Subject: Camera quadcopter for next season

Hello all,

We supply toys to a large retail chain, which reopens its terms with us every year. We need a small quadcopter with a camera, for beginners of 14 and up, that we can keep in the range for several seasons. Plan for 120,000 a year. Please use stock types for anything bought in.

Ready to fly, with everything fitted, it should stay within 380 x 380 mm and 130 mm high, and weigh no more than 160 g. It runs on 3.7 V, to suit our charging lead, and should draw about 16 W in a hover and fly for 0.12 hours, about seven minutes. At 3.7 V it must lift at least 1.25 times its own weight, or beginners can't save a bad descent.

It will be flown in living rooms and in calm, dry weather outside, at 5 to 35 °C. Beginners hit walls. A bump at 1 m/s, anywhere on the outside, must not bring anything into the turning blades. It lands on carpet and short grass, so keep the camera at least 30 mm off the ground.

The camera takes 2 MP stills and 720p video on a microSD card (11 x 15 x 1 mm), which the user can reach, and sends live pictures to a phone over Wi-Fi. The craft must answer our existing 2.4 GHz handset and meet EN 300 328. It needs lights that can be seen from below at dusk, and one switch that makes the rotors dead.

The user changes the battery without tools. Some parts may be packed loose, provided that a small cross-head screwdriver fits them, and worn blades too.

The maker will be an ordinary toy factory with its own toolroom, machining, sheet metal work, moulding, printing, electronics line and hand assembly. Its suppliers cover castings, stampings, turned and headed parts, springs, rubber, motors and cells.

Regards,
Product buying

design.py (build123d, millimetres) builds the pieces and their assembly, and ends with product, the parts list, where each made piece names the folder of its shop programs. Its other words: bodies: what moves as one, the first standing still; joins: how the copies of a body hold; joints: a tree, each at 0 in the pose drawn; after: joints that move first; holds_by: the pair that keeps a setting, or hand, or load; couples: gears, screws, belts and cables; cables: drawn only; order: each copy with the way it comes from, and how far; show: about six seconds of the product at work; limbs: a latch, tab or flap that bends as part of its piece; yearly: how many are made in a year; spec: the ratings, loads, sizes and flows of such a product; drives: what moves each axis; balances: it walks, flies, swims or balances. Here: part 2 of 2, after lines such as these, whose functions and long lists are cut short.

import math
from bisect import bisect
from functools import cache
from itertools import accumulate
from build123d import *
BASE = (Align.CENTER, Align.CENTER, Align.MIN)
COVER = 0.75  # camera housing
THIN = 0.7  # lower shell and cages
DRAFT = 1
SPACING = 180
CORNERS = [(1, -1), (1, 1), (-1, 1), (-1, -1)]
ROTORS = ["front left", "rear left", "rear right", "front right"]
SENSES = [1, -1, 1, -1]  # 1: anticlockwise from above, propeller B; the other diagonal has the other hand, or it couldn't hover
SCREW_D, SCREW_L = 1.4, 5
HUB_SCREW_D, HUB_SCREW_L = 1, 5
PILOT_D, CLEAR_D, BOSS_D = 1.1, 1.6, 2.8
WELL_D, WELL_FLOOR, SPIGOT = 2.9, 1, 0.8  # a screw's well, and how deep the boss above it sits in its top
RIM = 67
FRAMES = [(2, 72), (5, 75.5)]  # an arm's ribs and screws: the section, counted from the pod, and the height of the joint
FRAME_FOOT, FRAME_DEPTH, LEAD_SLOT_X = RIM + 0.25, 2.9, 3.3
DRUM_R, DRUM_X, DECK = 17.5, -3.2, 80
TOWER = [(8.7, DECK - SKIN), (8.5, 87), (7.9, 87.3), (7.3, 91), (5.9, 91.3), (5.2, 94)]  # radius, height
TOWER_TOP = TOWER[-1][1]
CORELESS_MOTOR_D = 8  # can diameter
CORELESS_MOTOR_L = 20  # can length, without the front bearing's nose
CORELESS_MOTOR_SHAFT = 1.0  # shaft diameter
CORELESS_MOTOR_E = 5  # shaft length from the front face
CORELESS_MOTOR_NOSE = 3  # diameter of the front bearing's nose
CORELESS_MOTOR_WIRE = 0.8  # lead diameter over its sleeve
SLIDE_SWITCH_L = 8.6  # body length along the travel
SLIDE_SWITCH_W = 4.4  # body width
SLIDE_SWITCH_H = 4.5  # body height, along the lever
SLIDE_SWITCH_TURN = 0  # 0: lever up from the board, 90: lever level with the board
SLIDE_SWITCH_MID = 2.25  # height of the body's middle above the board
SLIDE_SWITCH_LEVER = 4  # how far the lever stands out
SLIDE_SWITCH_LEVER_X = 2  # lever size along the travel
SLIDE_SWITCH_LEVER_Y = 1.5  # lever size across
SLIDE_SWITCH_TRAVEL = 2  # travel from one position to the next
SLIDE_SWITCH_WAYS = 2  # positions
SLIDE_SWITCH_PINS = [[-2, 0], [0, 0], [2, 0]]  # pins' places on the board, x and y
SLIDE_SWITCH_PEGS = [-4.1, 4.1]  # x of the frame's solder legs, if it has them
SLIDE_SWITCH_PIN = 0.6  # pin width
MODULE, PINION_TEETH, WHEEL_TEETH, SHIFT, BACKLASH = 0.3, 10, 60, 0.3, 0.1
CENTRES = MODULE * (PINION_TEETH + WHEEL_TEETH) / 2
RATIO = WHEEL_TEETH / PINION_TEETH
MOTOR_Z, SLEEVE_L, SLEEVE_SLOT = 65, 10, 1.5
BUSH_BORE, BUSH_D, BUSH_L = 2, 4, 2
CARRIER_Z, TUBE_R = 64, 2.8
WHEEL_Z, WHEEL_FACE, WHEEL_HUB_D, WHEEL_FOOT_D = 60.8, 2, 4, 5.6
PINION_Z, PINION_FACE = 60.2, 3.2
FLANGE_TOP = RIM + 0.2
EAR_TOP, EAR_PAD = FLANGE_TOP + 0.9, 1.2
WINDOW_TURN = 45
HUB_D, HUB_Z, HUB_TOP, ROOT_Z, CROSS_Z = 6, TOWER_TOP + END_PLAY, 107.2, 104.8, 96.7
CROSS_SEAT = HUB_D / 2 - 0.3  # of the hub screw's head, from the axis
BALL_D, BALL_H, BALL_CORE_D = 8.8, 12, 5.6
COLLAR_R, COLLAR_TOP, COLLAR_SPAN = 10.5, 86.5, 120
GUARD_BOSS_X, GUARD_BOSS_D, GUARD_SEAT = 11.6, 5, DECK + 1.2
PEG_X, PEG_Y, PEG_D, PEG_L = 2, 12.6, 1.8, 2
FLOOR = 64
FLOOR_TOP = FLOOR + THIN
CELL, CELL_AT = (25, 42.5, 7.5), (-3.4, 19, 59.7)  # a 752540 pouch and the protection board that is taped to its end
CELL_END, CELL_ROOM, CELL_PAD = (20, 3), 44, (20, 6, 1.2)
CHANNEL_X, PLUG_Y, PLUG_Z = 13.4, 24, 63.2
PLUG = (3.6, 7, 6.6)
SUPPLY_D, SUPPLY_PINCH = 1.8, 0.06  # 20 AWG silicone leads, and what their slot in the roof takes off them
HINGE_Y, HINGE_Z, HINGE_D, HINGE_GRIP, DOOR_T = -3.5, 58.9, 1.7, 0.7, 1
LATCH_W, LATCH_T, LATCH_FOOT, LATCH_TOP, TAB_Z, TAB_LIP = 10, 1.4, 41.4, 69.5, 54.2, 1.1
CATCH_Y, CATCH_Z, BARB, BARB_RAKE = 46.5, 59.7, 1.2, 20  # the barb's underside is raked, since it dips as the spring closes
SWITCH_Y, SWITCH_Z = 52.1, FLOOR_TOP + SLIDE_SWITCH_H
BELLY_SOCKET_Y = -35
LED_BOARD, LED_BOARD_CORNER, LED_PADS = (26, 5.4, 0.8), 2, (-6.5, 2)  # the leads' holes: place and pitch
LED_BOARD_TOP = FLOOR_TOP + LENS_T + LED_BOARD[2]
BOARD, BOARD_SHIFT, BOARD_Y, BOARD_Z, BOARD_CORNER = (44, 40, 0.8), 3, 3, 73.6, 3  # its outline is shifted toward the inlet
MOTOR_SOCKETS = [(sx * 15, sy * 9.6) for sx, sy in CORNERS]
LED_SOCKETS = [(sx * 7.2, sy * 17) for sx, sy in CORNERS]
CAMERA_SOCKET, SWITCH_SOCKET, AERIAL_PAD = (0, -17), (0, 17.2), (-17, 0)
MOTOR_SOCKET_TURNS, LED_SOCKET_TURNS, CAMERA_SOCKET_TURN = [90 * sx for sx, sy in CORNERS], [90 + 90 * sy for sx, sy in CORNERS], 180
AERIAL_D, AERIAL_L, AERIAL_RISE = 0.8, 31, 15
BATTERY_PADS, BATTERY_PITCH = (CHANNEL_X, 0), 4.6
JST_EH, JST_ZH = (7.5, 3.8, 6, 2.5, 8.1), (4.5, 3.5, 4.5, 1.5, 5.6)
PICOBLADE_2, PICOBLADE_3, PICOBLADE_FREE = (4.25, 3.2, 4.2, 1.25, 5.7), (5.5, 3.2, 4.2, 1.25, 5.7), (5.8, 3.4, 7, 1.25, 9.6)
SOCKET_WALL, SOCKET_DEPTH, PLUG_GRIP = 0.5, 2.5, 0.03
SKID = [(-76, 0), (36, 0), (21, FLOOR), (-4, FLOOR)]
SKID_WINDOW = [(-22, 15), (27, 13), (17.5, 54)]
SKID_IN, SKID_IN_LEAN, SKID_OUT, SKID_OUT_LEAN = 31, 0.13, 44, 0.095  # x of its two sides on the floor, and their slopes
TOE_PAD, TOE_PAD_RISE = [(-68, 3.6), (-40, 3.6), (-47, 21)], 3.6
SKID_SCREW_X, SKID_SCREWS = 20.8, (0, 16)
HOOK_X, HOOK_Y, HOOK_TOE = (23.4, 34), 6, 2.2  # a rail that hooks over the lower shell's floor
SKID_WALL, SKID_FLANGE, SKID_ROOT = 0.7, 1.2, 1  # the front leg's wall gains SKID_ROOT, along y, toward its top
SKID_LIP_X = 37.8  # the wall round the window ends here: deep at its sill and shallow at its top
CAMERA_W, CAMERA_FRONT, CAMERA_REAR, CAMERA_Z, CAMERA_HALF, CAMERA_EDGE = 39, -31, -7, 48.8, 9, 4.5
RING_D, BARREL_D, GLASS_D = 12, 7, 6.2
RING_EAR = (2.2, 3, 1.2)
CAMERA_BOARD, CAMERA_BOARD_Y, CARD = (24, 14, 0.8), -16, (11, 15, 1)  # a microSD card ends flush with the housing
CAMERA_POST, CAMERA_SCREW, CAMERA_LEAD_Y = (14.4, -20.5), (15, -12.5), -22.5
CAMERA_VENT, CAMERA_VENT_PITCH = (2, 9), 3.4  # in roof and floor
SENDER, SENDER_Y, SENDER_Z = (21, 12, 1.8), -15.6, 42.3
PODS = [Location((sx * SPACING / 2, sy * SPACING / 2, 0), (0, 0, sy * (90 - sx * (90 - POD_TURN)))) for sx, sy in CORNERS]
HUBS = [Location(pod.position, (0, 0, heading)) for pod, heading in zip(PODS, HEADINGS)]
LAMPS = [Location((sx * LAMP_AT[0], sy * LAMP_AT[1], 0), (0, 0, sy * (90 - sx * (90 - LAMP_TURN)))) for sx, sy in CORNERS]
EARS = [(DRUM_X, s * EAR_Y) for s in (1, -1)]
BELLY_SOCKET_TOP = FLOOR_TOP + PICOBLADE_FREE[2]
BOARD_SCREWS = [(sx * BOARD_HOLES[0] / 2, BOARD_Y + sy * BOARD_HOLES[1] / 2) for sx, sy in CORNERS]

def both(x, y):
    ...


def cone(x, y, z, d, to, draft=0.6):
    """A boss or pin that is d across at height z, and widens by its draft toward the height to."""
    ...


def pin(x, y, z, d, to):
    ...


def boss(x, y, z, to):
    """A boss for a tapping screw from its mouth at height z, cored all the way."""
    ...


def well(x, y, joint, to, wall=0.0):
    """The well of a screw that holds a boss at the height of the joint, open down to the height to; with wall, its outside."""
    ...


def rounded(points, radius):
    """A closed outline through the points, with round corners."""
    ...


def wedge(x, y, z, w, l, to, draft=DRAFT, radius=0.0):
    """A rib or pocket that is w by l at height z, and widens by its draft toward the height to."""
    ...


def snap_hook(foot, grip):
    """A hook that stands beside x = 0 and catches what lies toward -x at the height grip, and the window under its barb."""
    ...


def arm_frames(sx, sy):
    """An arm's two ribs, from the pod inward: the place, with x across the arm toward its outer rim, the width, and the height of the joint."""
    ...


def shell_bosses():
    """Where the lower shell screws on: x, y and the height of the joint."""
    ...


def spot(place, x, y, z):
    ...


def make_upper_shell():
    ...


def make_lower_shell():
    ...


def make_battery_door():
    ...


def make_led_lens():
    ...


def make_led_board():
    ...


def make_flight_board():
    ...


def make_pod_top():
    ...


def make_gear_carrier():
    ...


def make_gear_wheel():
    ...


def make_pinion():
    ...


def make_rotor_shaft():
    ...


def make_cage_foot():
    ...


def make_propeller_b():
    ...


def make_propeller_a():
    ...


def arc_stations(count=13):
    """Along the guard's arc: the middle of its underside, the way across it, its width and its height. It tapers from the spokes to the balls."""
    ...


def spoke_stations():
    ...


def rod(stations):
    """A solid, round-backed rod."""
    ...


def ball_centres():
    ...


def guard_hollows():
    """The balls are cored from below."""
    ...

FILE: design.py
def guard_body():
    spoke, inner = rod(spoke_stations()), TOWER[0][0] + 0.15
    with BuildPart() as ball:
        with BuildSketch(Plane.XZ):
            Ellipse(BALL_D / 2, BALL_H / 2)
            split(bisect_by=Plane.YZ)
        revolve(axis=Axis.Z)
    with BuildPart() as guard:
        with BuildSketch(Plane.XZ.rotated((0, 0, -COLLAR_SPAN))) as collar:
            Polygon((inner, DECK), (COLLAR_R, DECK), (COLLAR_R - 0.15, COLLAR_TOP), (inner - 0.1, COLLAR_TOP), align=None)
            fillet(collar.vertices().group_by(Axis.Y)[-1].sort_by(Axis.X)[-1], 0.9)
        revolve(axis=Axis.Z, revolution_arc=2 * COLLAR_SPAN)
        add(cone(GUARD_BOSS_X, 0, COLLAR_TOP - 0.5, GUARD_BOSS_D, DECK, DRAFT))
        add([spoke, spoke.mirror(Plane.XZ)])
        add(rod(arc_stations()))
        with Locations(*ball_centres()):
            add(ball.part)
        add([pin(PEG_X, s * PEG_Y, DECK + 1, PEG_D, DECK - PEG_L) for s in (1, -1)])
        add(cone(0, 0, COLLAR_TOP + 1, 2 * inner - 0.2, DECK - 1, DRAFT), mode=Mode.SUBTRACT)
        add([cone(GUARD_BOSS_X, 0, GUARD_SEAT, 3.1, COLLAR_TOP + 1), pin(GUARD_BOSS_X, 0, DECK - 1, CLEAR_D, COLLAR_TOP)], mode=Mode.SUBTRACT)
    return guard.part


def make_guard():
    with BuildPart() as guard:
        add(guard_body())
        add(guard_hollows(), mode=Mode.SUBTRACT)
    return guard.part


def skid_outline(corners, share, insets, radius, more=0.0):
    """A side view's polygon, each edge moved in by its inset, at that share of the way from the skid's inner side to its outer."""
    points = [Vector(*p) for p in corners]
    lines = [(a + Vector(0, 0, 1).cross(way) * by, way) for a, b, by in zip(points, points[1:] + points[:1], insets) for way in [(b - a).normalized()]]
    points = [a + u * ((b - a).cross(v).Z / u.cross(v).Z) for (a, u), (b, v) in zip(lines[-1:] + lines, lines)]
    side = lambda z: (SKID_IN - SKID_IN_LEAN * z) * (1 - share) + (SKID_OUT - SKID_OUT_LEAN * z) * share + more
    return rounded([(side(p.Y), p.X, p.Y) for p in points], radius)


def skid_body(wall=0.0):
    """The skid's box, rounded toward its outer side along the sole; with wall, the room in it."""
    # share, inset of the legs, inset of the sole, shift
    steps = [(-0.05 * bool(wall), 0, 0, 0), (0.45, 0.12, 0.3, 0), (0.72, 0.2, 1, 0), (0.9, 0.35, 2.1, -0.5 * wall), (1, 1, 3.4, -wall)]
    corners = SKID[:3] + [(SKID[3][0] + SKID_ROOT * wall / SKID_WALL, FLOOR)]
    return Solid.make_loft([skid_outline(corners, share, [sole + wall, legs + wall, legs + SKID_FLANGE * wall / SKID_WALL, legs + wall], 1.5 - wall, more)
                            for share, legs, sole, more in steps], ruled=True)


def skid_window(wall=0.0):
    return Solid.make_loft([skid_outline(SKID_WINDOW, share, [by - wall] * 3, 1.5 + wall) for share, by in ((-0.1, 0), (1.1, -0.3))], ruled=True)


def skid_room(wall):
    """The hollow of the skid, less the wall round its window."""
    lip = skid_window(wall) & Solid.make_box(SPACING, SPACING, SPACING, Plane((SKID_LIP_X, -SPACING / 2, 0)))
    return skid_body(wall) - lip


def toe_pad(wall=0.0):
    """The blister on the skid's toe; with wall, the room in it."""
    steps = [(1.1 * wall, -0.3 - 2 * wall), (1.1 * wall + 0.1, -0.1), (2.6 + wall / 2, TOE_PAD_RISE - wall)]
    return Solid.make_loft([skid_outline(TOE_PAD, 1, [by] * 3, 0.8, more) for by, more in steps], ruled=True)


def make_left_skid():
    with BuildPart() as skid:
        add(skid_body())
        add(toe_pad())
        add(toe_pad(SKID_WALL), mode=Mode.SUBTRACT)
        add(skid_room(SKID_WALL), mode=Mode.SUBTRACT)
        add(skid_window(), mode=Mode.SUBTRACT)
        # flange with two screw slots, and the hook
        ends = [(SKID_SCREW_X - 2.5, 2.4, SKID_FLANGE - 0.06), (SKID_SCREW_X + 3, 2.6, SKID_FLANGE)]  # x, overhang, thickness
        add(Solid.make_loft([Wire.make_polygon([(x, SKID_SCREWS[0] - more, FLOOR), (x, SKID_SCREWS[1] + more, FLOOR), (x, SKID_SCREWS[1] + more, FLOOR - t),
                                                (x, SKID_SCREWS[0] - more, FLOOR - t)]) for x, more, t in ends], ruled=True))
        with BuildSketch(Plane.XY.offset(FLOOR)), Locations(*[(SKID_SCREW_X - 2, y) for y in SKID_SCREWS]):
            SlotCenterToCenter(4, CLEAR_D)
        extrude(amount=-SKID_FLANGE - 0.5, mode=Mode.SUBTRACT)
        back, under = HOOK_Y + SKID_FLANGE, FLOOR_TOP + 0.1
        hook = [(HOOK_Y, FLOOR - 0.7, 1, 0), (back, FLOOR - 0.7, -1, 0), (back, under, -1, 1), (back + HOOK_TOE, under + 0.15, -1, 1),
                (back + HOOK_TOE, under + SKID_FLANGE, -1, -1), (HOOK_Y, under + SKID_FLANGE + 0.3, 1, -1)]  # y, z, and the way each draws in
        add(Solid.make_loft([Wire.make_polygon([(x, y + dy * by, z + dz * by) for y, z, dy, dz in hook]) for x, by in zip(HOOK_X, (0, 0.11))], ruled=True))
    return skid.part


def make_right_skid():
    with BuildPart() as skid:
        add(make_left_skid().mirror(Plane.YZ))
    return skid.part


def camera_half(way, wall=0.0):
    """The upper (1) or lower (-1) half of the camera pod; with wall, its room."""
    with BuildPart() as half:
        with BuildSketch(Plane.XY.offset(CAMERA_Z)) as plan:
            with BuildLine():
                w, shoulder = CAMERA_W / 2, CAMERA_FRONT + 7
                Polyline((w, shoulder), (w, CAMERA_REAR), (-w, CAMERA_REAR), (-w, shoulder))
                ThreePointArc((-w, shoulder), (0, CAMERA_FRONT), (w, shoulder))
            make_face()
            fillet(plan.vertices(), 6.5)
            offset(amount=-wall)
        extrude(amount=CAMERA_HALF - wall, taper=2)
        fillet(half.edges().group_by(Axis.Z)[-1], CAMERA_EDGE - wall)
    return half.part if way > 0 else half.part.mirror(Plane.XY.offset(CAMERA_Z))


def along_lens(d, y, to):
    return Solid.make_cylinder(d / 2, abs(to - y), Plane((0, y, CAMERA_Z), z_dir=(0, to - y, 0)))


def ring_keys(way):
    """Two ribs that keep the lens ring's ears level."""
    z = CAMERA_Z + way * (RING_EAR[1] / 2 + 0.15)
    return [wedge(x, y, z, COVER, 3, CAMERA_Z + way * CAMERA_HALF, 0.6) & camera_half(way, COVER / 2) for x, y in both(RING_D / 2 + 0.8, CAMERA_FRONT + 2)]


def camera_vents(way, count, y):
    z = CAMERA_Z + way * CAMERA_HALF
    return [wedge(CAMERA_VENT_PITCH * (k - (count - 1) / 2), y, z - way * (COVER + 0.2), *CAMERA_VENT, z + way, 3, 0.8) for k in range(count)]


def make_camera_top():
    top = CAMERA_Z + CAMERA_HALF
    with BuildPart() as half:
        add(camera_half(1))
        for x, y in both(*CAMERA_POST):  # two braced posts, screwed to the lower shell through holes in the closed housing
            add([cone(x, y, FLOOR, WELL_D + 2 * COVER, top - 2), wedge(x, y + 3, FLOOR, COVER, 8, top - 2, 0.6)])
        add(camera_half(1, COVER), mode=Mode.SUBTRACT)
        add([boss(x, y, CAMERA_Z, top) & camera_half(1, COVER / 2) for x, y in both(*CAMERA_SCREW)])
        add([wedge(x, y, CAMERA_Z + CAMERA_BOARD[2], COVER, 5, top - 0.5, 0.6) for x, y in both(CAMERA_BOARD[0] / 2 - 0.9, CAMERA_BOARD_Y)])
        add([wedge(x, y, CAMERA_Z, COVER, 2, top, 0.6) & camera_half(1, COVER / 2) for x, y in both(8, CAMERA_BOARD_Y + CAMERA_BOARD[1] / 2 + 1.1)])  # behind the board
        add(ring_keys(1))
        for x, y in both(*CAMERA_POST):
            add([well(x, y, FLOOR, top - 2), pin(x, y, FLOOR, CLEAR_D, top)], mode=Mode.SUBTRACT)
        add([along_lens(RING_D + 0.2, CAMERA_FRONT - 1, CAMERA_FRONT + 4), wedge(0, CAMERA_LEAD_Y, top - 2, 6, 3.6, top + 1, 0, 1)], mode=Mode.SUBTRACT)
        add(camera_vents(1, 6, CAMERA_BOARD_Y + 0.6), mode=Mode.SUBTRACT)
    return half.part


def card_slot():
    return wedge(0, CAMERA_REAR, CAMERA_Z - 1.8, CARD[0] + 1, 4, CAMERA_Z + 1, 3)  # for a microSD card


def sender_hooks():
    """Two hooks that hold the video sender on its rails, each with its window."""
    hook, window = snap_hook(CAMERA_Z - CAMERA_HALF + COVER - 0.3, SENDER_Z + SENDER[2] + 0.05)
    places = [Location((s * (SENDER[0] / 2 + 0.05), SENDER_Y, 0), (0, 0, 90 - 90 * s)) for s in (1, -1)]
    return [place * hook for place in places], [place * window for place in places]


def make_camera_bottom():
    low, (hooks, hook_windows) = CAMERA_Z - CAMERA_HALF, sender_hooks()
    with BuildPart() as half:
        add(camera_half(-1))
        add(camera_half(-1, COVER), mode=Mode.SUBTRACT)
        inside = [cone(x, y, CAMERA_Z, WELL_D + 2 * COVER, low) for x, y in both(*CAMERA_SCREW)]
        inside += [wedge(x, y, CAMERA_Z, COVER, 2, low, 0.6) for s in (1, -1) for x, y in both(CAMERA_BOARD[0] / 2 - 0.9, SENDER_Y + 4.5 * s)]  # under the board
        inside += [wedge(x, y, SENDER_Z + 1, COVER, SENDER[1] + 2.2, low, 0.6) - wedge(x, y, SENDER_Z, 2, SENDER[1] + 0.2, CAMERA_Z)
                   for x, y in both(2 * CAMERA_VENT_PITCH + 0.2, SENDER_Y)]  # rails
        add([piece & camera_half(-1, COVER / 2) for piece in inside])
        add(ring_keys(-1) + hooks)
        for x, y in both(*CAMERA_SCREW):
            add([well(x, y, CAMERA_Z, low - 1), pin(x, y, CAMERA_Z, CLEAR_D, low)], mode=Mode.SUBTRACT)
        add([pin(x, y, low - 1, WELL_D + 0.3, low + 3) for x, y in both(*CAMERA_POST)], mode=Mode.SUBTRACT)  # for the screwdriver
        add([along_lens(RING_D + 0.2, CAMERA_FRONT - 1, CAMERA_FRONT + 4), card_slot()], mode=Mode.SUBTRACT)
        add(camera_vents(-1, 4, SENDER_Y - 2) + hook_windows, mode=Mode.SUBTRACT)
    return half.part


def make_lens_ring():
    with BuildPart() as bezel:
        with BuildSketch(Plane.XZ):
            seat = BARREL_D / 2 + 0.1
            Polygon((seat + 0.4, 0), (RING_D / 2, 0), (RING_D / 2 - 0.05, 3.1), (GLASS_D / 2 + 0.8, 4.4), (GLASS_D / 2, 4.4),
                    (GLASS_D / 2, 3.5), (seat, 3.5), (seat, 0.8), align=None)
        revolve(axis=Axis.Z)
        with Locations(*both(RING_D / 2, 0)):
            Box(*RING_EAR, align=BASE)  # ears behind the housing's wall
    return bezel.part


# Bought parts

def make_camera_board():
    w, l, t = CAMERA_BOARD
    with BuildPart() as board:
        with Locations((0, CAMERA_BOARD_Y, CAMERA_Z)):
            Box(w, l, t, align=BASE)
            Box(9, 9, t + 1, align=BASE)  # video processor
            Box(13, l, 1.8, align=(Align.CENTER, Align.CENTER, Align.MAX))  # microSD holder
        with Locations((0, CAMERA_REAR - 0.2 - CARD[1] / 2, CAMERA_Z - 1)):
            Box(CARD[0] + 0.2, *CARD[1:], mode=Mode.SUBTRACT)
    return board.part


def make_camera_lens():
    back = CAMERA_BOARD_Y - CAMERA_BOARD[1] / 2
    with BuildPart() as lens:
        with Locations((0, back - 2, CAMERA_Z)):
            Box(8, 4, 8)
        add([along_lens(BARREL_D, back, CAMERA_FRONT - 0.5), along_lens(GLASS_D - 0.2, back, CAMERA_FRONT - 1.2)])
        fillet(lens.edges().sort_by(Axis.Y)[0], 0.6)
    return lens.part


def make_aerial():
    with BuildPart() as aerial:
        with BuildLine(Plane.XZ):
            FilletPolyline((0, 0), (0, AERIAL_RISE), (AERIAL_L - AERIAL_RISE, AERIAL_RISE), radius=3)
        with BuildSketch():
            Circle(AERIAL_D / 2)
        sweep()
    return aerial.part


def make_block(size, radius=0.3):
    with BuildPart() as block:
        Box(*size, align=BASE)
        fillet(block.edges().filter_by(Axis.Z), radius)
    return block.part


def make_battery():
    with BuildPart() as cell:
        Box(*CELL, align=BASE)
        fillet(cell.edges().filter_by(Axis.Y), 2)
        with Locations(*both(CELL[0] / 2, CELL[1] / 2)):
            Box(CELL[0] - CELL_END[0], 2 * CELL_END[1], CELL[2], align=BASE, mode=Mode.SUBTRACT)
    return cell.part


def make_battery_plug():
    with BuildPart() as plug:
        Box(*PLUG, align=(Align.CENTER, Align.MIN, Align.CENTER))
        Box(PLUG[0] - 1.2 + PLUG_GRIP, 8, PLUG[2] - 1.2 + PLUG_GRIP)
    return plug.part


def make_battery_socket():
    with BuildPart() as socket:
        Box(*PLUG, align=(Align.CENTER, Align.MAX, Align.CENTER))
        Box(PLUG[0] - 1.2, 8.4, PLUG[2] - 1.2, mode=Mode.SUBTRACT)
    return socket.part


def make_socket(length, width, height, pitch, mated):
    with BuildPart() as socket:
        Box(length, width, height, align=BASE)
        with Locations((0, 0, height - SOCKET_DEPTH)):
            Box(length - 2 * SOCKET_WALL, width - 2 * SOCKET_WALL, SOCKET_DEPTH, align=BASE, mode=Mode.SUBTRACT)
            Box(1, width, SOCKET_DEPTH, align=(Align.CENTER, Align.MIN, Align.MIN), mode=Mode.SUBTRACT)  # keyway
    return socket.part


def make_plug(length, width, height, pitch, mated):
    with BuildPart() as plug:
        with Locations((0, 0, height - SOCKET_DEPTH)):
            Box(length - 2 * SOCKET_WALL + PLUG_GRIP, width - 2 * SOCKET_WALL + PLUG_GRIP, mated - height + SOCKET_DEPTH, align=BASE)
            Box(0.9, width / 2 - 0.25, SOCKET_DEPTH, align=(Align.CENTER, Align.MIN, Align.MIN))  # key
    return plug.part


def make_coreless_motor_can():
    with BuildPart() as can:
        with Locations((0, 0, -CORELESS_MOTOR_L / 2)):
            Cylinder(CORELESS_MOTOR_D / 2, CORELESS_MOTOR_L)
        fillet(can.edges().group_by(Axis.Z)[-1], 0.4)  # drawn can: rounded at the front, rolled over the plastic cap at the rear
        with Locations((0, 0, 0.2)):
            Cylinder(CORELESS_MOTOR_NOSE / 2, 0.6)
        with Locations((0, 0, -CORELESS_MOTOR_L)):
            Cylinder(CORELESS_MOTOR_D / 2 - 0.5, 0.8, mode=Mode.SUBTRACT)  # the rear cap lies 0.4 inside the rim
        with PolarLocations(CORELESS_MOTOR_D * 0.3, 3, 90):
            Hole(0.35, 0.6)  # vent dimples
        with Locations((0, 0, 0.5)):
            Hole(CORELESS_MOTOR_SHAFT / 2 + 0.03, CORELESS_MOTOR_L - 1.5)
    return can.part


def make_coreless_motor_shaft():
    with BuildPart() as shaft:
        with Locations((0, 0, CORELESS_MOTOR_E)):
            Cylinder(CORELESS_MOTOR_SHAFT / 2, CORELESS_MOTOR_E + CORELESS_MOTOR_L - 3, align=(Align.CENTER, Align.CENTER, Align.MAX))
        chamfer(shaft.edges().group_by(Axis.Z)[-1], 0.1)
    return shaft.part


def make_bush():
    with BuildPart() as bush:
        Cylinder(BUSH_D / 2, BUSH_L, align=BASE)
        Hole(BUSH_BORE / 2)
        chamfer(bush.edges().filter_by(GeomType.CIRCLE), 0.15)
    return bush.part


def make_slide_switch_body():
    run = SLIDE_SWITCH_TRAVEL * (SLIDE_SWITCH_WAYS - 1)
    with BuildPart() as body:
        with Locations(Location((0, 0, SLIDE_SWITCH_MID), (SLIDE_SWITCH_TURN, 0, 0))):
            Box(SLIDE_SWITCH_L - 0.4, SLIDE_SWITCH_W - 0.4, SLIDE_SWITCH_H)  # base
            with Locations((0, 0, 0.4)):
                Box(SLIDE_SWITCH_L, SLIDE_SWITCH_W, SLIDE_SWITCH_H - 0.8)  # steel frame folded round it
            with Locations((0, 0, SLIDE_SWITCH_H / 2)):
                Box(SLIDE_SWITCH_LEVER_X + run + 0.2, SLIDE_SWITCH_LEVER_Y + 0.2, 2, mode=Mode.SUBTRACT)
        with Locations(*[(x, y, -1.2) for x, y in SLIDE_SWITCH_PINS]):
            Box(SLIDE_SWITCH_PIN, 0.4, 4)
        for x in SLIDE_SWITCH_PEGS:
            with Locations((x, 0, -1)):
                Box(0.3, 1.1, 4)
    return body.part


def make_slide_switch_lever():
    with BuildPart() as lever:  # drawn at the -x end of its travel
        with Locations(Location((-SLIDE_SWITCH_TRAVEL * (SLIDE_SWITCH_WAYS - 1) / 2, 0, SLIDE_SWITCH_MID), (SLIDE_SWITCH_TURN, 0, 0))):
            with Locations((0, 0, SLIDE_SWITCH_H / 2 - 0.95)):
                Box(SLIDE_SWITCH_LEVER_X, SLIDE_SWITCH_LEVER_Y, SLIDE_SWITCH_LEVER + 0.95, align=(Align.CENTER, Align.CENTER, Align.MIN))
    return lever.part


def make_screw(d, length):
    with BuildPart() as screw:
        with BuildSketch(Plane.XZ):
            Polygon((0, -length), (0.1 * d, -length), (d / 2, 0.8 * d - length), (d / 2, 0), (0.95 * d, 0), (0.95 * d, 0.48 * d),
                    (0.67 * d, 0.83 * d), (0, 0.83 * d), align=None)
        revolve(axis=Axis.Z)
        with Locations((0, 0, 0.83 * d)), PolarLocations(0, 2, angular_range=180):
            Box(d, 0.25 * d, 0.9 * d, mode=Mode.SUBTRACT)  # cross recess
    return screw.part


# Product

def copies(name, *numbers):
    return [f"{name}-{n}" for n in numbers]


def lead(d, colour, *points):
    return {"d": d, "finish": f"{colour} plastic", "through": [["frame", list(at), list(way)] for at, way in points]}


def on(place, at, way):
    return spot(place, *at), list(Vector(spot(place, *way)) - place.position)


def on_board(at, above, dx=0.0, dy=0.0):
    return at[0] + dx, BOARD_Y + at[1] + dy, BOARD_Z + BOARD[2] + above


UP, DOWN, AHEAD, BACK = (0, 0, 1), (0, 0, -1), (0, -1, 0), (0, 1, 0)
FOUR = (1, 2, 3, 4)
PROPELLERS = ["Propeller B-1", "Propeller A-1", "Propeller B-2", "Propeller A-2"]
FLIPPED = (180, 0, 0)
SCREW_PLACES = {
    "Pod screw": [pod * Location((x, y, FLANGE_TOP - EAR_PAD), FLIPPED) for pod in PODS for x, y in EARS],
    "Guard screw": [pod * Location((GUARD_BOSS_X, 0, GUARD_SEAT)) for pod in PODS],
    "Shell screw": [Location((x, y, joint - WELL_FLOOR), FLIPPED) for x, y, joint in shell_bosses()],
    "Board screw": [Location((x, y, BOARD_Z + BOARD[2])) for x, y in BOARD_SCREWS],
    "Skid screw": [Location((x, y, FLOOR - SKID_FLANGE + 0.02), FLIPPED) for y in SKID_SCREWS for x, y in both(SKID_SCREW_X, y)],
    "Camera screw": [Location((x, y, z - WELL_FLOOR), FLIPPED) for at, z in ((CAMERA_POST, FLOOR), (CAMERA_SCREW, CAMERA_Z)) for x, y in both(*at)],
}
CONNECTOR_PLACES = {
    "Motor": [Location(on_board(at, 0), (0, 0, turn)) for at, turn in zip(MOTOR_SOCKETS, MOTOR_SOCKET_TURNS)],
    "Lamp": [Location(on_board(at, 0), (0, 0, turn)) for at, turn in zip(LED_SOCKETS, LED_SOCKET_TURNS)],
    "Switch": [Location(on_board(SWITCH_SOCKET, 0))],
    "Pigtail": [Location(on_board(CAMERA_SOCKET, 0), (0, 0, CAMERA_SOCKET_TURN))],
    "Camera": [Location((0, BELLY_SOCKET_Y, BELLY_SOCKET_TOP), FLIPPED)],
}
ON_BOARD = [(name, n) for name in ("Motor", "Lamp", "Switch", "Pigtail") for n in range(1, len(CONNECTOR_PLACES[name]) + 1)]
LOOP_R, LOOP_Z = 5.5, 11.5  # of the motor leads' service loops: radius, and the middle's height over the board


def motor_lead(k, s, colour):
    """Over the motor's end, through the slots of the arm's ribs, and round a loop that reaches the socket while the shells are 60 mm apart."""
    (sx, sy), pod, socket, bend = CORNERS[k], PODS[k], MOTOR_SOCKETS[k], CORELESS_MOTOR_D / 4 + 1
    side, end, lane = sx * sy, MOTOR_Z + CORELESS_MOTOR_L - 0.4, sx * s / 2
    return lead(CORELESS_MOTOR_WIRE, colour,
                on(pod, (-CENTRES, s, end), UP), on(pod, (-CENTRES - bend, s, end + bend - 0.1), (-1, 0, 0)), on(pod, (-CENTRES - 2 * bend, s, end), DOWN),
                on(pod, (-CENTRES - 2 * bend, s / 2 + side, DECK), DOWN), on(pod, (-21, s / 2 + 2 * side, FRAMES[0][1] + 4), (-1, 0, 0)),
                *(on(place, (-LEAD_SLOT_X - side * s * CORELESS_MOTOR_WIRE / 2, 0, joint + 4), (0, -side, 0)) for place, width, joint in arm_frames(sx, sy)),
                (on_board(socket, 6, sx * 12, sy * 15 + lane * 1.4), (-sx, -0.9 * sy, 0.05)),
                (on_board(socket, LOOP_Z - LOOP_R, -sx * LOOP_R, sy * 4.5 + lane), (-sx, -0.2 * sy, 0)),
                (on_board(socket, LOOP_Z, -2 * sx * LOOP_R, sy * 2.5 + lane), UP),
                (on_board(socket, LOOP_Z + LOOP_R, -sx * LOOP_R, sy + lane), (sx, 0, 0)),
                *((on_board(socket, z, 0, lane * JST_EH[3]), DOWN) for z in (LOOP_Z, JST_EH[4])))


def lamp_lead(k, s, colour):
    """Along the floor of the arm, between its inner well and the blade beside it."""
    (sx, sy), lamp, socket, z = CORNERS[k], LAMPS[k], LED_SOCKETS[k], RIM + 2.3
    side, lane = sx * sy, s * sy * PICOBLADE_2[3] / 2
    return lead(0.6, colour,
                on(lamp, (LED_PADS[0], -s * LED_PADS[1] / 2, LED_BOARD_TOP), UP), on(lamp, (LED_PADS[0] - 3.5, side * 1.5 - s / 2, z), (-1, 0.4 * side, 0)),
                on(arm_frames(sx, sy)[1][0], (-WELL_D / 2 - THIN - 0.68 + 0.3 * side * s, 0, z), (0, -side, 0)),
                (on_board(socket, 0, sx * 18, sy * 12.5 - 0.4 * sx * s), (-sx, -0.4 * sy, 0.4)),
                (on_board(socket, PICOBLADE_2[4] + 3.5, lane + sx * 2.5, sy * 2.5), (-sx, -sy, 0)), (on_board(socket, PICOBLADE_2[4], lane), DOWN))


def supply_leads(s, colour):
    """From the cell's taped end to its plug, and from the socket through the roof's slot to the board; the socket swings out of the bay on them."""
    z, pad, end, bend = PLUG_Z + 1.6 * s, BOARD_Y + s * BATTERY_PITCH / 2, CELL_AT[1] + (CELL[1] - CELL_END[1]) / 2, 3 * SUPPLY_D + 0.2
    return [lead(SUPPLY_D, colour, ((CELL_AT[0] + CELL_END[0] / 2, end, z), (1, 0, 0)), ((CHANNEL_X - bend, end, z), (1, 0, 0)),
                 ((CHANNEL_X, end - bend, z), AHEAD), ((CHANNEL_X, PLUG_Y + PLUG[1], z), AHEAD)),
            lead(SUPPLY_D, colour, ((CHANNEL_X, PLUG_Y - PLUG[1], z), AHEAD), ((CHANNEL_X, pad + bend, z), AHEAD),
                 ((CHANNEL_X, pad, z + bend), UP), ((CHANNEL_X, pad, BOARD_Z), UP))]


def camera_leads(x, colour):
    """From the camera's board to its plug under the nose, and the pigtail from that socket to the flight board."""
    level, mouth, back = CAMERA_Z + CAMERA_HALF + 1.7, BELLY_SOCKET_TOP - PICOBLADE_FREE[4], BELLY_SOCKET_TOP
    bend = mouth - level
    return [lead(0.6, colour, ((x, CAMERA_LEAD_Y, CAMERA_Z + CAMERA_BOARD[2]), UP), ((x, CAMERA_LEAD_Y, level - bend), UP), ((x, CAMERA_LEAD_Y - bend, level), AHEAD),
                 ((x, BELLY_SOCKET_Y + bend, level), AHEAD), ((x, BELLY_SOCKET_Y, mouth), UP)),
            lead(0.6, colour, ((x, BELLY_SOCKET_Y, back), UP), (on_board(CAMERA_SOCKET, 11, x, -6), BACK), (on_board(CAMERA_SOCKET, PICOBLADE_3[4], x), DOWN))]


# Rails:
#   PACK  3.7 V, 7.9 A at full throttle, from the cell through its protection board and plug, on 20 AWG leads, to J1 and the 10 A fuse F1
#   VBAT  3.7 V, behind the main switch Q6, whose gate the power switch (J11) pulls down, and the shunt R20; it feeds motors, lights and camera
#   VSW   3.7 V, 30 mA, behind Q7, on the same gate; it feeds the regulator
#   +3V0  3.0 V, 30 mA, from U4, for the controller U1, the gyro U2, the receiver U3 and the shunt's amplifier U5
# Loads:
#   motors, 1.8 A each and 7 A blocked: Q1 to Q4, 3 A sockets J2 to J5, two leads through each arm;
#     U1 reads the shunt in each motor's turn of the PWM, and stops all four when one takes over 4 A for 0.2 s
#   LED boards, 18 mA each: Q5, sockets J6 to J9, two leads into each arm
#   camera and video sender, 0.55 A: J10 (supply, ground, trigger), and its pigtail to the socket under the nose
#   aerials: a quarter wave of wire on AE1, and one on the video sender
cables = [
    *(motor_lead(k, s, colour) for k in range(4) for s, colour in zip((-1, 1), ("red", "blue") if SENSES[k] > 0 else ("white", "black"))),
    *(lamp_lead(k, s, colour) for k in range(4) for s, colour in ((1, "red"), (-1, "black"))),
    *supply_leads(1, "red"), *supply_leads(-1, "black"),
    *(lead(0.6, colour, ((x, SWITCH_Y, SWITCH_Z + 3.2), UP), ((x - 0.5, SWITCH_Y - 12, 83), (0, -1, 0.3)),
           (on_board(SWITCH_SOCKET, JST_ZH[4] + 4.5, (x - 1) * JST_ZH[3] / 2, 5), AHEAD), (on_board(SWITCH_SOCKET, JST_ZH[4], (x - 1) * JST_ZH[3] / 2), DOWN))
      for x, colour in ((0, "black"), (2, "yellow"))),  # the common pin, and the one that the lever joins to it at the end of its travel
    *(wire for k, colour in enumerate(("red", "black", "yellow"), -1) for wire in camera_leads(k * PICOBLADE_3[3], colour)),
    # The sender's supply and ground, and its data pair drawn as one lead
    *(lead(0.6, colour, ((x, SENDER_Y + 3, CAMERA_Z), DOWN), ((x, SENDER_Y, CAMERA_Z - 2.35), AHEAD), ((x, SENDER_Y - 3, SENDER_Z + SENDER[2]), DOWN))
      for x, colour in ((7.8, "red"), (8.6, "black"), (9.4, "yellow"))),
    # Its aerial lies along the housing's front, clear of both boards
    lead(AERIAL_D, "grey", ((9, SENDER_Y - SENDER[1] / 2, SENDER_Z + 1), AHEAD), ((5, CAMERA_FRONT + 5, SENDER_Z + 1), (-1, -0.2, 0)),
         ((-5, CAMERA_FRONT + 5, SENDER_Z + 1), (-1, 0.2, 0)), ((-11, CAMERA_FRONT + 5.5, CAMERA_Z - 1), UP), ((-11, CAMERA_FRONT + 5.5, CAMERA_Z + 5), UP)),
]


def drive_steps(n):
    return {"group": f"drive {n}", "steps": [
        {"put": [f"Gear carrier-{n}"]},
        {"put": [f"Rotor bearing-{2 * n - 1}"], "from": DOWN, "travel": 8},
        {"put": [f"Rotor bearing-{2 * n}"], "from": UP, "travel": 8},
        {"put": [f"Motor-{n}", f"Motor shaft-{n}"], "from": UP, "travel": 40},
        {"put": [f"Pinion-{n}"], "from": DOWN, "travel": 8},
        {"put": [f"@spindle {n}"], "from": DOWN, "travel": 45}]}


def spin(turns):
    return {f"{name} rotor": 360 * turn * sense for name, sense, turn in zip(ROTORS, SENSES, turns)}


def moulded(folder, material, finish="white plastic"):
    return {"folder": folder, "material": material, "finish": finish}


MOTOR = "coreless motor 8 x 20, shaft 1, 3.7 V, 45000 rpm"  # two are bought for each sense, and listed as one kind
SLIDE_SWITCH = "slide switch SPDT, 8.6 x 4.4, 2 mm travel, lever 4"
CAMERA = "camera module 2 MP, 720p, with microSD holder, 3.7 V 250 mA"

# What each pair is sold as, and the grams of socket and plug
CONNECTORS = {"Motor": ("JST EH, 2 poles, keyed, 3 A", 0.13, 0.12), "Lamp": ("Molex PicoBlade, 2 poles, keyed, 1 A", 0.05, 0.04),
              "Switch": ("JST ZH, 2 poles, keyed, 1 A", 0.07, 0.04), "Pigtail": ("Molex PicoBlade, 3 poles, keyed, 1 A", 0.07, 0.05),
              "Camera": ("Molex PicoBlade wire to wire, 3 poles, keyed, 1 A", 0.1, 0.06), "Battery": ("BT2.0, 2 poles, keyed, 9 A", 0.3, 0.3)}

if __name__ == "__main__":
    pod_top, cage, guard, carrier, bush = make_pod_top(), make_cage_foot(), make_guard(), make_gear_carrier(), make_bush()
    motor, motor_shaft, pinion, wheel, shaft = make_coreless_motor_can(), make_coreless_motor_shaft(), make_pinion(), make_gear_wheel(), make_rotor_shaft()
    propeller_a, propeller_b, led_lens, led_board = make_propeller_a(), make_propeller_b(), make_led_lens(), make_led_board()
    screw, hub_screw = make_screw(SCREW_D, SCREW_L), make_screw(HUB_SCREW_D, HUB_SCREW_L)
    motor_socket, motor_plug, lamp_socket, lamp_plug = make_socket(*JST_EH), make_plug(*JST_EH), make_socket(*PICOBLADE_2), make_plug(*PICOBLADE_2)
    assembly = Compound(children=[
        Location() * make_upper_shell(),  # Upper shell-1
        Location() * make_lower_shell(),  # Lower shell-1
        Location() * make_battery_door(),  # Battery door-1
        *[pod * pod_top for pod in PODS],  # Pod top
        *[pod * Rot(0, 0, -WINDOW_TURN) * cage for pod in PODS],  # Cage foot
        *[pod * guard for pod in PODS],  # Guard
        *[pod * carrier for pod in PODS],  # Gear carrier
        *[pod * Location((0, 0, z)) * bush for pod in PODS for z in (CARRIER_Z, TOWER_TOP - BUSH_L)],  # Rotor bearing
        *[pod * Location((-CENTRES, 0, MOTOR_Z), FLIPPED) * motor for pod in PODS],  # Motor
        *[pod * Location((-CENTRES, 0, MOTOR_Z), FLIPPED) * motor_shaft for pod in PODS],  # Motor shaft
        *[pod * Location((-CENTRES, 0, PINION_Z)) * pinion for pod in PODS],  # Pinion
        *[pod * Location((0, 0, WHEEL_Z), (0, 0, 180 / WHEEL_TEETH)) * wheel for pod in PODS],  # Gear wheel
        *[hub * Location((0, 0, WHEEL_Z)) * shaft for hub in HUBS],  # Rotor shaft
        *[hub * propeller_a for hub in HUBS[1::2]],  # Propeller A
        *[hub * propeller_b for hub in HUBS[::2]],  # Propeller B
        *[hub * Location((0, -CROSS_SEAT, CROSS_Z), (90, 0, 0)) * hub_screw for hub in HUBS],  # Hub screw
        *[lamp * led_lens for lamp in LAMPS],  # LED lens
        *[lamp * Location((0, 0, LED_BOARD_TOP), FLIPPED) * led_board for lamp in LAMPS],  # LED board
        Location() * make_left_skid(),  # Left skid-1
        Location() * make_right_skid(),  # Right skid-1
        Location((0, BOARD_Y, BOARD_Z)) * make_flight_board(),  # Flight board-1
        Location(on_board(AERIAL_PAD, 0)) * make_aerial(),  # Aerial-1
        Location(CELL_AT) * make_battery(),  # Battery-1
        Location((CHANNEL_X, PLUG_Y, PLUG_Z)) * make_battery_plug(),  # Battery plug-1
        Location((CHANNEL_X, PLUG_Y, PLUG_Z)) * make_battery_socket(),  # Battery socket-1
        Location((0, SWITCH_Y, SWITCH_Z), FLIPPED) * make_slide_switch_body(),  # Power switch-1
        Location((0, SWITCH_Y, SWITCH_Z), FLIPPED) * make_slide_switch_lever(),  # Switch lever-1
        Location() * make_camera_top(),  # Camera housing top-1
        Location() * make_camera_bottom(),  # Camera housing bottom-1
        Location((0, CAMERA_FRONT + 3, CAMERA_Z), (90, 0, 0)) * make_lens_ring(),  # Lens ring-1
        Location() * make_camera_board(),  # Camera board-1
        Location() * make_camera_lens(),  # Camera lens-1
        Location((0, SENDER_Y, SENDER_Z)) * make_block(SENDER),  # Video sender-1
        Location((0, CELL_AT[1] - 3, HINGE_Z)) * make_block(CELL_PAD),  # Foam pad-1
        *[place * motor_socket for place in CONNECTOR_PLACES["Motor"]],  # Motor socket
        *[place * motor_plug for place in CONNECTOR_PLACES["Motor"]],  # Motor plug
        *[place * lamp_socket for place in CONNECTOR_PLACES["Lamp"]],  # Lamp socket
        *[place * lamp_plug for place in CONNECTOR_PLACES["Lamp"]],  # Lamp plug
        CONNECTOR_PLACES["Switch"][0] * make_socket(*JST_ZH),  # Switch socket-1
        CONNECTOR_PLACES["Switch"][0] * make_plug(*JST_ZH),  # Switch plug-1
        CONNECTOR_PLACES["Pigtail"][0] * make_socket(*PICOBLADE_3),  # Pigtail socket-1
        CONNECTOR_PLACES["Pigtail"][0] * make_plug(*PICOBLADE_3),  # Pigtail plug-1
        CONNECTOR_PLACES["Camera"][0] * make_socket(*PICOBLADE_FREE),  # Camera socket-1
        CONNECTOR_PLACES["Camera"][0] * make_plug(*PICOBLADE_FREE),  # Camera plug-1
        *[place * screw for place in SCREW_PLACES["Pod screw"]],  # Pod screw
        *[place * screw for place in SCREW_PLACES["Guard screw"]],  # Guard screw
        *[place * screw for place in SCREW_PLACES["Shell screw"]],  # Shell screw
        *[place * screw for place in SCREW_PLACES["Board screw"]],  # Board screw
        *[place * screw for place in SCREW_PLACES["Skid screw"]],  # Skid screw
        *[place * screw for place in SCREW_PLACES["Camera screw"]],  # Camera screw
    ])

product = {
    "name": "Toy camera quadcopter drone",
    "yearly": 120000,
    "pieces": {
        "Upper shell": moulded("upper_shell", "PP"),
        "Lower shell": moulded("lower_shell", "PP"),
        "Battery door": moulded("battery_door", "ABS"),
        "Pod top": moulded("pod_top", "PP"),
        "Cage foot": moulded("cage_foot", "PP"),
        "Guard": moulded("guard", "PP"),
        "Gear carrier": moulded("gear_carrier", "PP-GF30"),
        "Pinion": moulded("pinion", "PA6"),
        "Gear wheel": moulded("gear_wheel", "acetal (POM)"),
        "Propeller A": moulded("propeller_a", "PP"),
        "Propeller B": moulded("propeller_b", "PP"),
        "LED lens": moulded("led_lens", "SAN", "clear"),
        "Left skid": moulded("left_skid", "PP"),
        "Right skid": moulded("right_skid", "PP"),
        "Camera housing top": moulded("camera_top", "PP"),
        "Camera housing bottom": moulded("camera_bottom", "PP"),
        "Lens ring": moulded("lens_ring", "ABS"),
        "Rotor shaft": {"folder": "rotor_shaft", "material": "stainless steel 304", "finish": "steel"},
        "Flight board": {"folder": "flight_board", "material": "FR4", "finish": "green plastic"},
        "LED board": {"folder": "led_board", "material": "FR4", "finish": "black plastic"},
        # Bought units are drawn by their outer sizes
        "Rotor bearing": {"bought": f"sintered bronze bush {BUSH_BORE} x {BUSH_D} x {BUSH_L}", "material": "sintered bronze", "finish": "bronze", "grams": 0.125},
        "Motor": {"bought": MOTOR, "material": "steel, nickel plated", "finish": "nickel", "grams": 4.66},
        "Motor shaft": {"bought": MOTOR, "material": "stainless steel", "finish": "steel", "grams": 0.18},
        "Battery": {"bought": "lithium polymer pouch cell 752540, 3.7 V, 0.6 Ah, 25 C, with protection board",
                    "material": "foil pouch, lithium polymer", "finish": "silver foil", "grams": 15.5},
        "Aerial": {"bought": f"aerial wire, sleeved, {AERIAL_D} x {AERIAL_L}", "material": "tinned copper", "finish": "grey plastic", "grams": 0.05},
        **{f"{name} {part}": {"bought": f"{part} {sold_as}", "material": "nylon", "finish": "white plastic", "grams": grams}
           for name, (sold_as, *masses) in CONNECTORS.items() for part, grams in zip(("socket", "plug"), masses)},
        "Power switch": {"bought": SLIDE_SWITCH, "material": "zinc steel", "finish": "zinc steel", "grams": 0.37},
        "Switch lever": {"bought": SLIDE_SWITCH, "material": "pom", "finish": "black plastic", "grams": 0.04},
        "Camera board": {"bought": CAMERA, "material": "circuit board", "finish": "green plastic", "grams": 1.4},
        "Camera lens": {"bought": CAMERA, "material": "plastic and glass", "finish": "black plastic", "grams": 0.6},
        "Video sender": {"bought": "Wi-Fi video sender module with wire aerial, 3.7 V 300 mA",
                         "material": "circuit board", "finish": "blue plastic", "grams": 0.9},
        "Foam pad": {"bought": f"self-adhesive foam tape {CELL_PAD[2]}", "material": "foam", "finish": "black foam", "grams": 0.02},
        "Hub screw": {"bought": f"TAPPING {HUB_SCREW_D}x{HUB_SCREW_L}", "finish": "blackened steel"},
        **{name: {"bought": f"TAPPING {SCREW_D}x{SCREW_L}"} for name in SCREW_PLACES},
    },
    "bodies": {
        "frame": ["Upper shell-1", "Lower shell-1"],
        **{f"{name} rotor": [f"Rotor shaft-{n}", f"Gear wheel-{n}", f"Hub screw-{n}", PROPELLERS[n - 1]] for n, name in zip(FOUR, ROTORS)},
        **{f"{name} motor": [f"Motor shaft-{n}", f"Pinion-{n}"] for n, name in zip(FOUR, ROTORS)},
        "door": ["Battery door-1", "Foam pad-1"],
        "switch": ["Switch lever-1"],
    },
    "joins": [
        *([f"Rotor bearing-{2 * n - k}", f"Gear carrier-{n}", "press"] for n in FOUR for k in (0, 1)),
        *([f"{a}-{n}", f"{b}-{n}", "press"] for n in FOUR for a, b in (("Motor", "Gear carrier"), ("Pinion", "Motor shaft"), ("Gear wheel", "Rotor shaft"))),
        ["Aerial-1", "Flight board-1", "solder"],
        *([f"{name} socket-{n}", "Flight board-1", "solder"] for name, n in ON_BOARD),
        *([f"{name} plug-{n}", f"{name} socket-{n}", "press"] for name, n in [*ON_BOARD, ("Camera", 1), ("Battery", 1)]),
        ["Battery door-1", "Lower shell-1", "snap"],  # its pins into the hinge's eyes
        ["Camera socket-1", "Lower shell-1", "snap"],
        ["Video sender-1", "Camera housing bottom-1", "snap"],
        ["Foam pad-1", "Battery door-1", "glue"],  # by the tape's own adhesive
    ],
    "joints": [
        *({"name": f"{name} {part}", "type": "hinge", "on": "frame", "moves": f"{name} {part}", "at": spot(pod, x, 0, MOTOR_Z), "axis": UP}
          for name, pod in zip(ROTORS, PODS) for part, x in (("rotor", 0), ("motor", -CENTRES))),
        {"name": "door", "type": "hinge", "on": "frame", "moves": "door", "at": [0, HINGE_Y, HINGE_Z], "axis": [-1, 0, 0], "range": [0, 100],
         "after": {"latch": 10}, "holds_by": ["Battery door-1", "Lower shell-1"]},
        {"name": "switch", "type": "slide", "on": "frame", "moves": "switch", "at": [0, SWITCH_Y, FLOOR_TOP], "axis": [1, 0, 0], "range": [0, SLIDE_SWITCH_TRAVEL],
         "holds_by": ["Switch lever-1", "Power switch-1"]},
    ],
    "limbs": [{"name": "latch", "of": "Battery door-1",
               "box": [[-LATCH_W / 2 - 0.5, LATCH_FOOT + LATCH_T + 0.6, TAB_Z - 0.5], [LATCH_W / 2 + 0.5, CATCH_Y + BARB + 0.6, LATCH_TOP - LATCH_T - 0.1]],
               "at": [0, LATCH_FOOT + 1.5 * LATCH_T + 1, LATCH_TOP - LATCH_T - 0.1], "axis": [-1, 0, 0], "range": [0, 11]}],
    "couples": [{"follows": f"{name} motor", "drive": f"{name} rotor", "ratio": -RATIO, "between": [f"Pinion-{n}", f"Gear wheel-{n}"]}
                for n, name in zip(FOUR, ROTORS)],
    # The motor gives 0.85 mN m lasting and 1.3 at full throttle (1.8 A); the rotor gets 6 times that at 88%, and turns at up to 6,000 rpm
    "drives": [{"joint": f"{name} rotor", "by": [f"Motor-{n}", f"Motor shaft-{n}"], "rated": 0.0045, "peak": 0.0068, "speed": 36000}
               for n, name in zip(FOUR, ROTORS)],
    "balances": True,
    "cables": cables,
    "order": [
        *({"group": f"spindle {n}", "steps": [{"put": [f"Rotor shaft-{n}"]}, {"put": [f"Gear wheel-{n}"], "from": UP, "travel": 45}]} for n in FOUR),
        *(drive_steps(n) for n in FOUR),
        {"group": "receiver", "steps": [
            {"put": ["Flight board-1"]},
            {"put": ["Aerial-1", *(f"{name} socket-{n}" for name, n in ON_BOARD)], "from": UP, "travel": 8}]},
        {"group": "optics", "steps": [{"put": ["Camera board-1", "Camera lens-1"]}, {"put": ["Lens ring-1"], "from": AHEAD, "travel": 8}]},
        {"group": "camera", "steps": [
            {"put": ["Camera housing bottom-1"]},
            {"put": ["Video sender-1"], "from": UP, "travel": 15},
            {"put": ["@optics"], "from": UP, "travel": 15},
            {"put": ["Camera housing top-1"], "from": UP, "travel": 15},
            {"put": copies("Camera screw", 3, 4), "from": DOWN, "travel": 15}]},
        {"group": "door", "steps": [{"put": ["Battery door-1"]}, {"put": ["Foam pad-1"], "from": UP, "travel": 15}]},
        {"group": "belly", "steps": [
            {"put": ["Lower shell-1"]},
            {"put": ["Power switch-1", "Switch lever-1"], "from": UP, "travel": 15},
            {"put": ["Camera socket-1", *copies("LED lens", *FOUR)], "from": UP, "travel": 15},
            {"put": copies("LED board", *FOUR), "from": UP, "travel": 15},
            {"put": ["Battery socket-1"], "path": [[0, BOARD_Y - PLUG_Y + 11.3, 0], [0, 0, 20]]},  # on its leads, which are soldered to the board beforehand
            {"put": ["@receiver"], "from": UP, "travel": 15},
            {"put": copies("Board screw", *FOUR), "from": UP, "travel": 15},
            # The motors' plugs go in last, on their service loops, while the belly is held off the upper shell
            {"put": [f"{name} plug-{n}" for name, n in ON_BOARD], "from": UP, "travel": 8}]},
        {"put": ["Upper shell-1"]},
        {"put": copies("Pod top", *FOUR), "from": DOWN, "travel": 35},
        *({"put": [f"@drive {n}"], "from": DOWN, "travel": 45} for n in FOUR),
        {"put": copies("Cage foot", *FOUR), "from": DOWN, "travel": 15},
        {"put": copies("Pod screw", *range(1, 9)), "from": DOWN, "travel": 45},
        {"put": ["@belly"], "from": DOWN, "travel": 50},
        {"put": copies("Shell screw", *range(1, 13)), "from": DOWN, "travel": 50},
        {"put": ["Battery plug-1"], "path": [[0, 5, 0], [0, 0, -15]]},
        {"put": ["Battery-1"], "from": DOWN, "travel": 15},
        {"put": ["@door"], "from": DOWN, "travel": 20},
        {"put": ["@camera"], "from": DOWN, "travel": 15},
        {"put": copies("Camera screw", 1, 2), "from": DOWN, "travel": 32},
        {"put": ["Camera plug-1"], "from": DOWN, "travel": 8},
        # Skids and guards are packed loose, and the buyer fits them; here they are steps of the build
        {"put": ["Left skid-1", "Right skid-1"], "path": [[0, -HOOK_TOE - 0.3, 0], [0, 0, -40]]},
        {"put": copies("Skid screw", *FOUR), "from": DOWN, "travel": 70},
        {"put": copies("Guard", *FOUR), "from": UP, "travel": 30},
        {"put": copies("Guard screw", *FOUR), "from": UP, "travel": 35},
        {"put": PROPELLERS, "from": UP, "travel": 25},
        *({"put": [f"Hub screw-{n}"], "from": on(hub, (0, 0, 0), AHEAD)[1], "travel": 10} for n, hub in zip(FOUR, HUBS)),
    ],
    "show": [
        {"move": {"switch": SLIDE_SWITCH_TRAVEL}, "seconds": 0.5},
        {"light": True, "seconds": 0.3},
        {"move": spin((1, 1, 1, 1)), "seconds": 1.2, "steady": True},
        {"move": spin((4, 4, 4, 4)), "seconds": 1.5, "steady": True},
        {"move": spin((8, 6, 8, 6)), "seconds": 1.3, "steady": True},
        {"move": spin((10, 10, 12, 8)), "seconds": 1.3, "steady": True},
    ],
    "spec": {"grams": 120, "size": [340, 340, 115], "volts": 3.7, "watts": 16, "run_hours": 0.12},
}
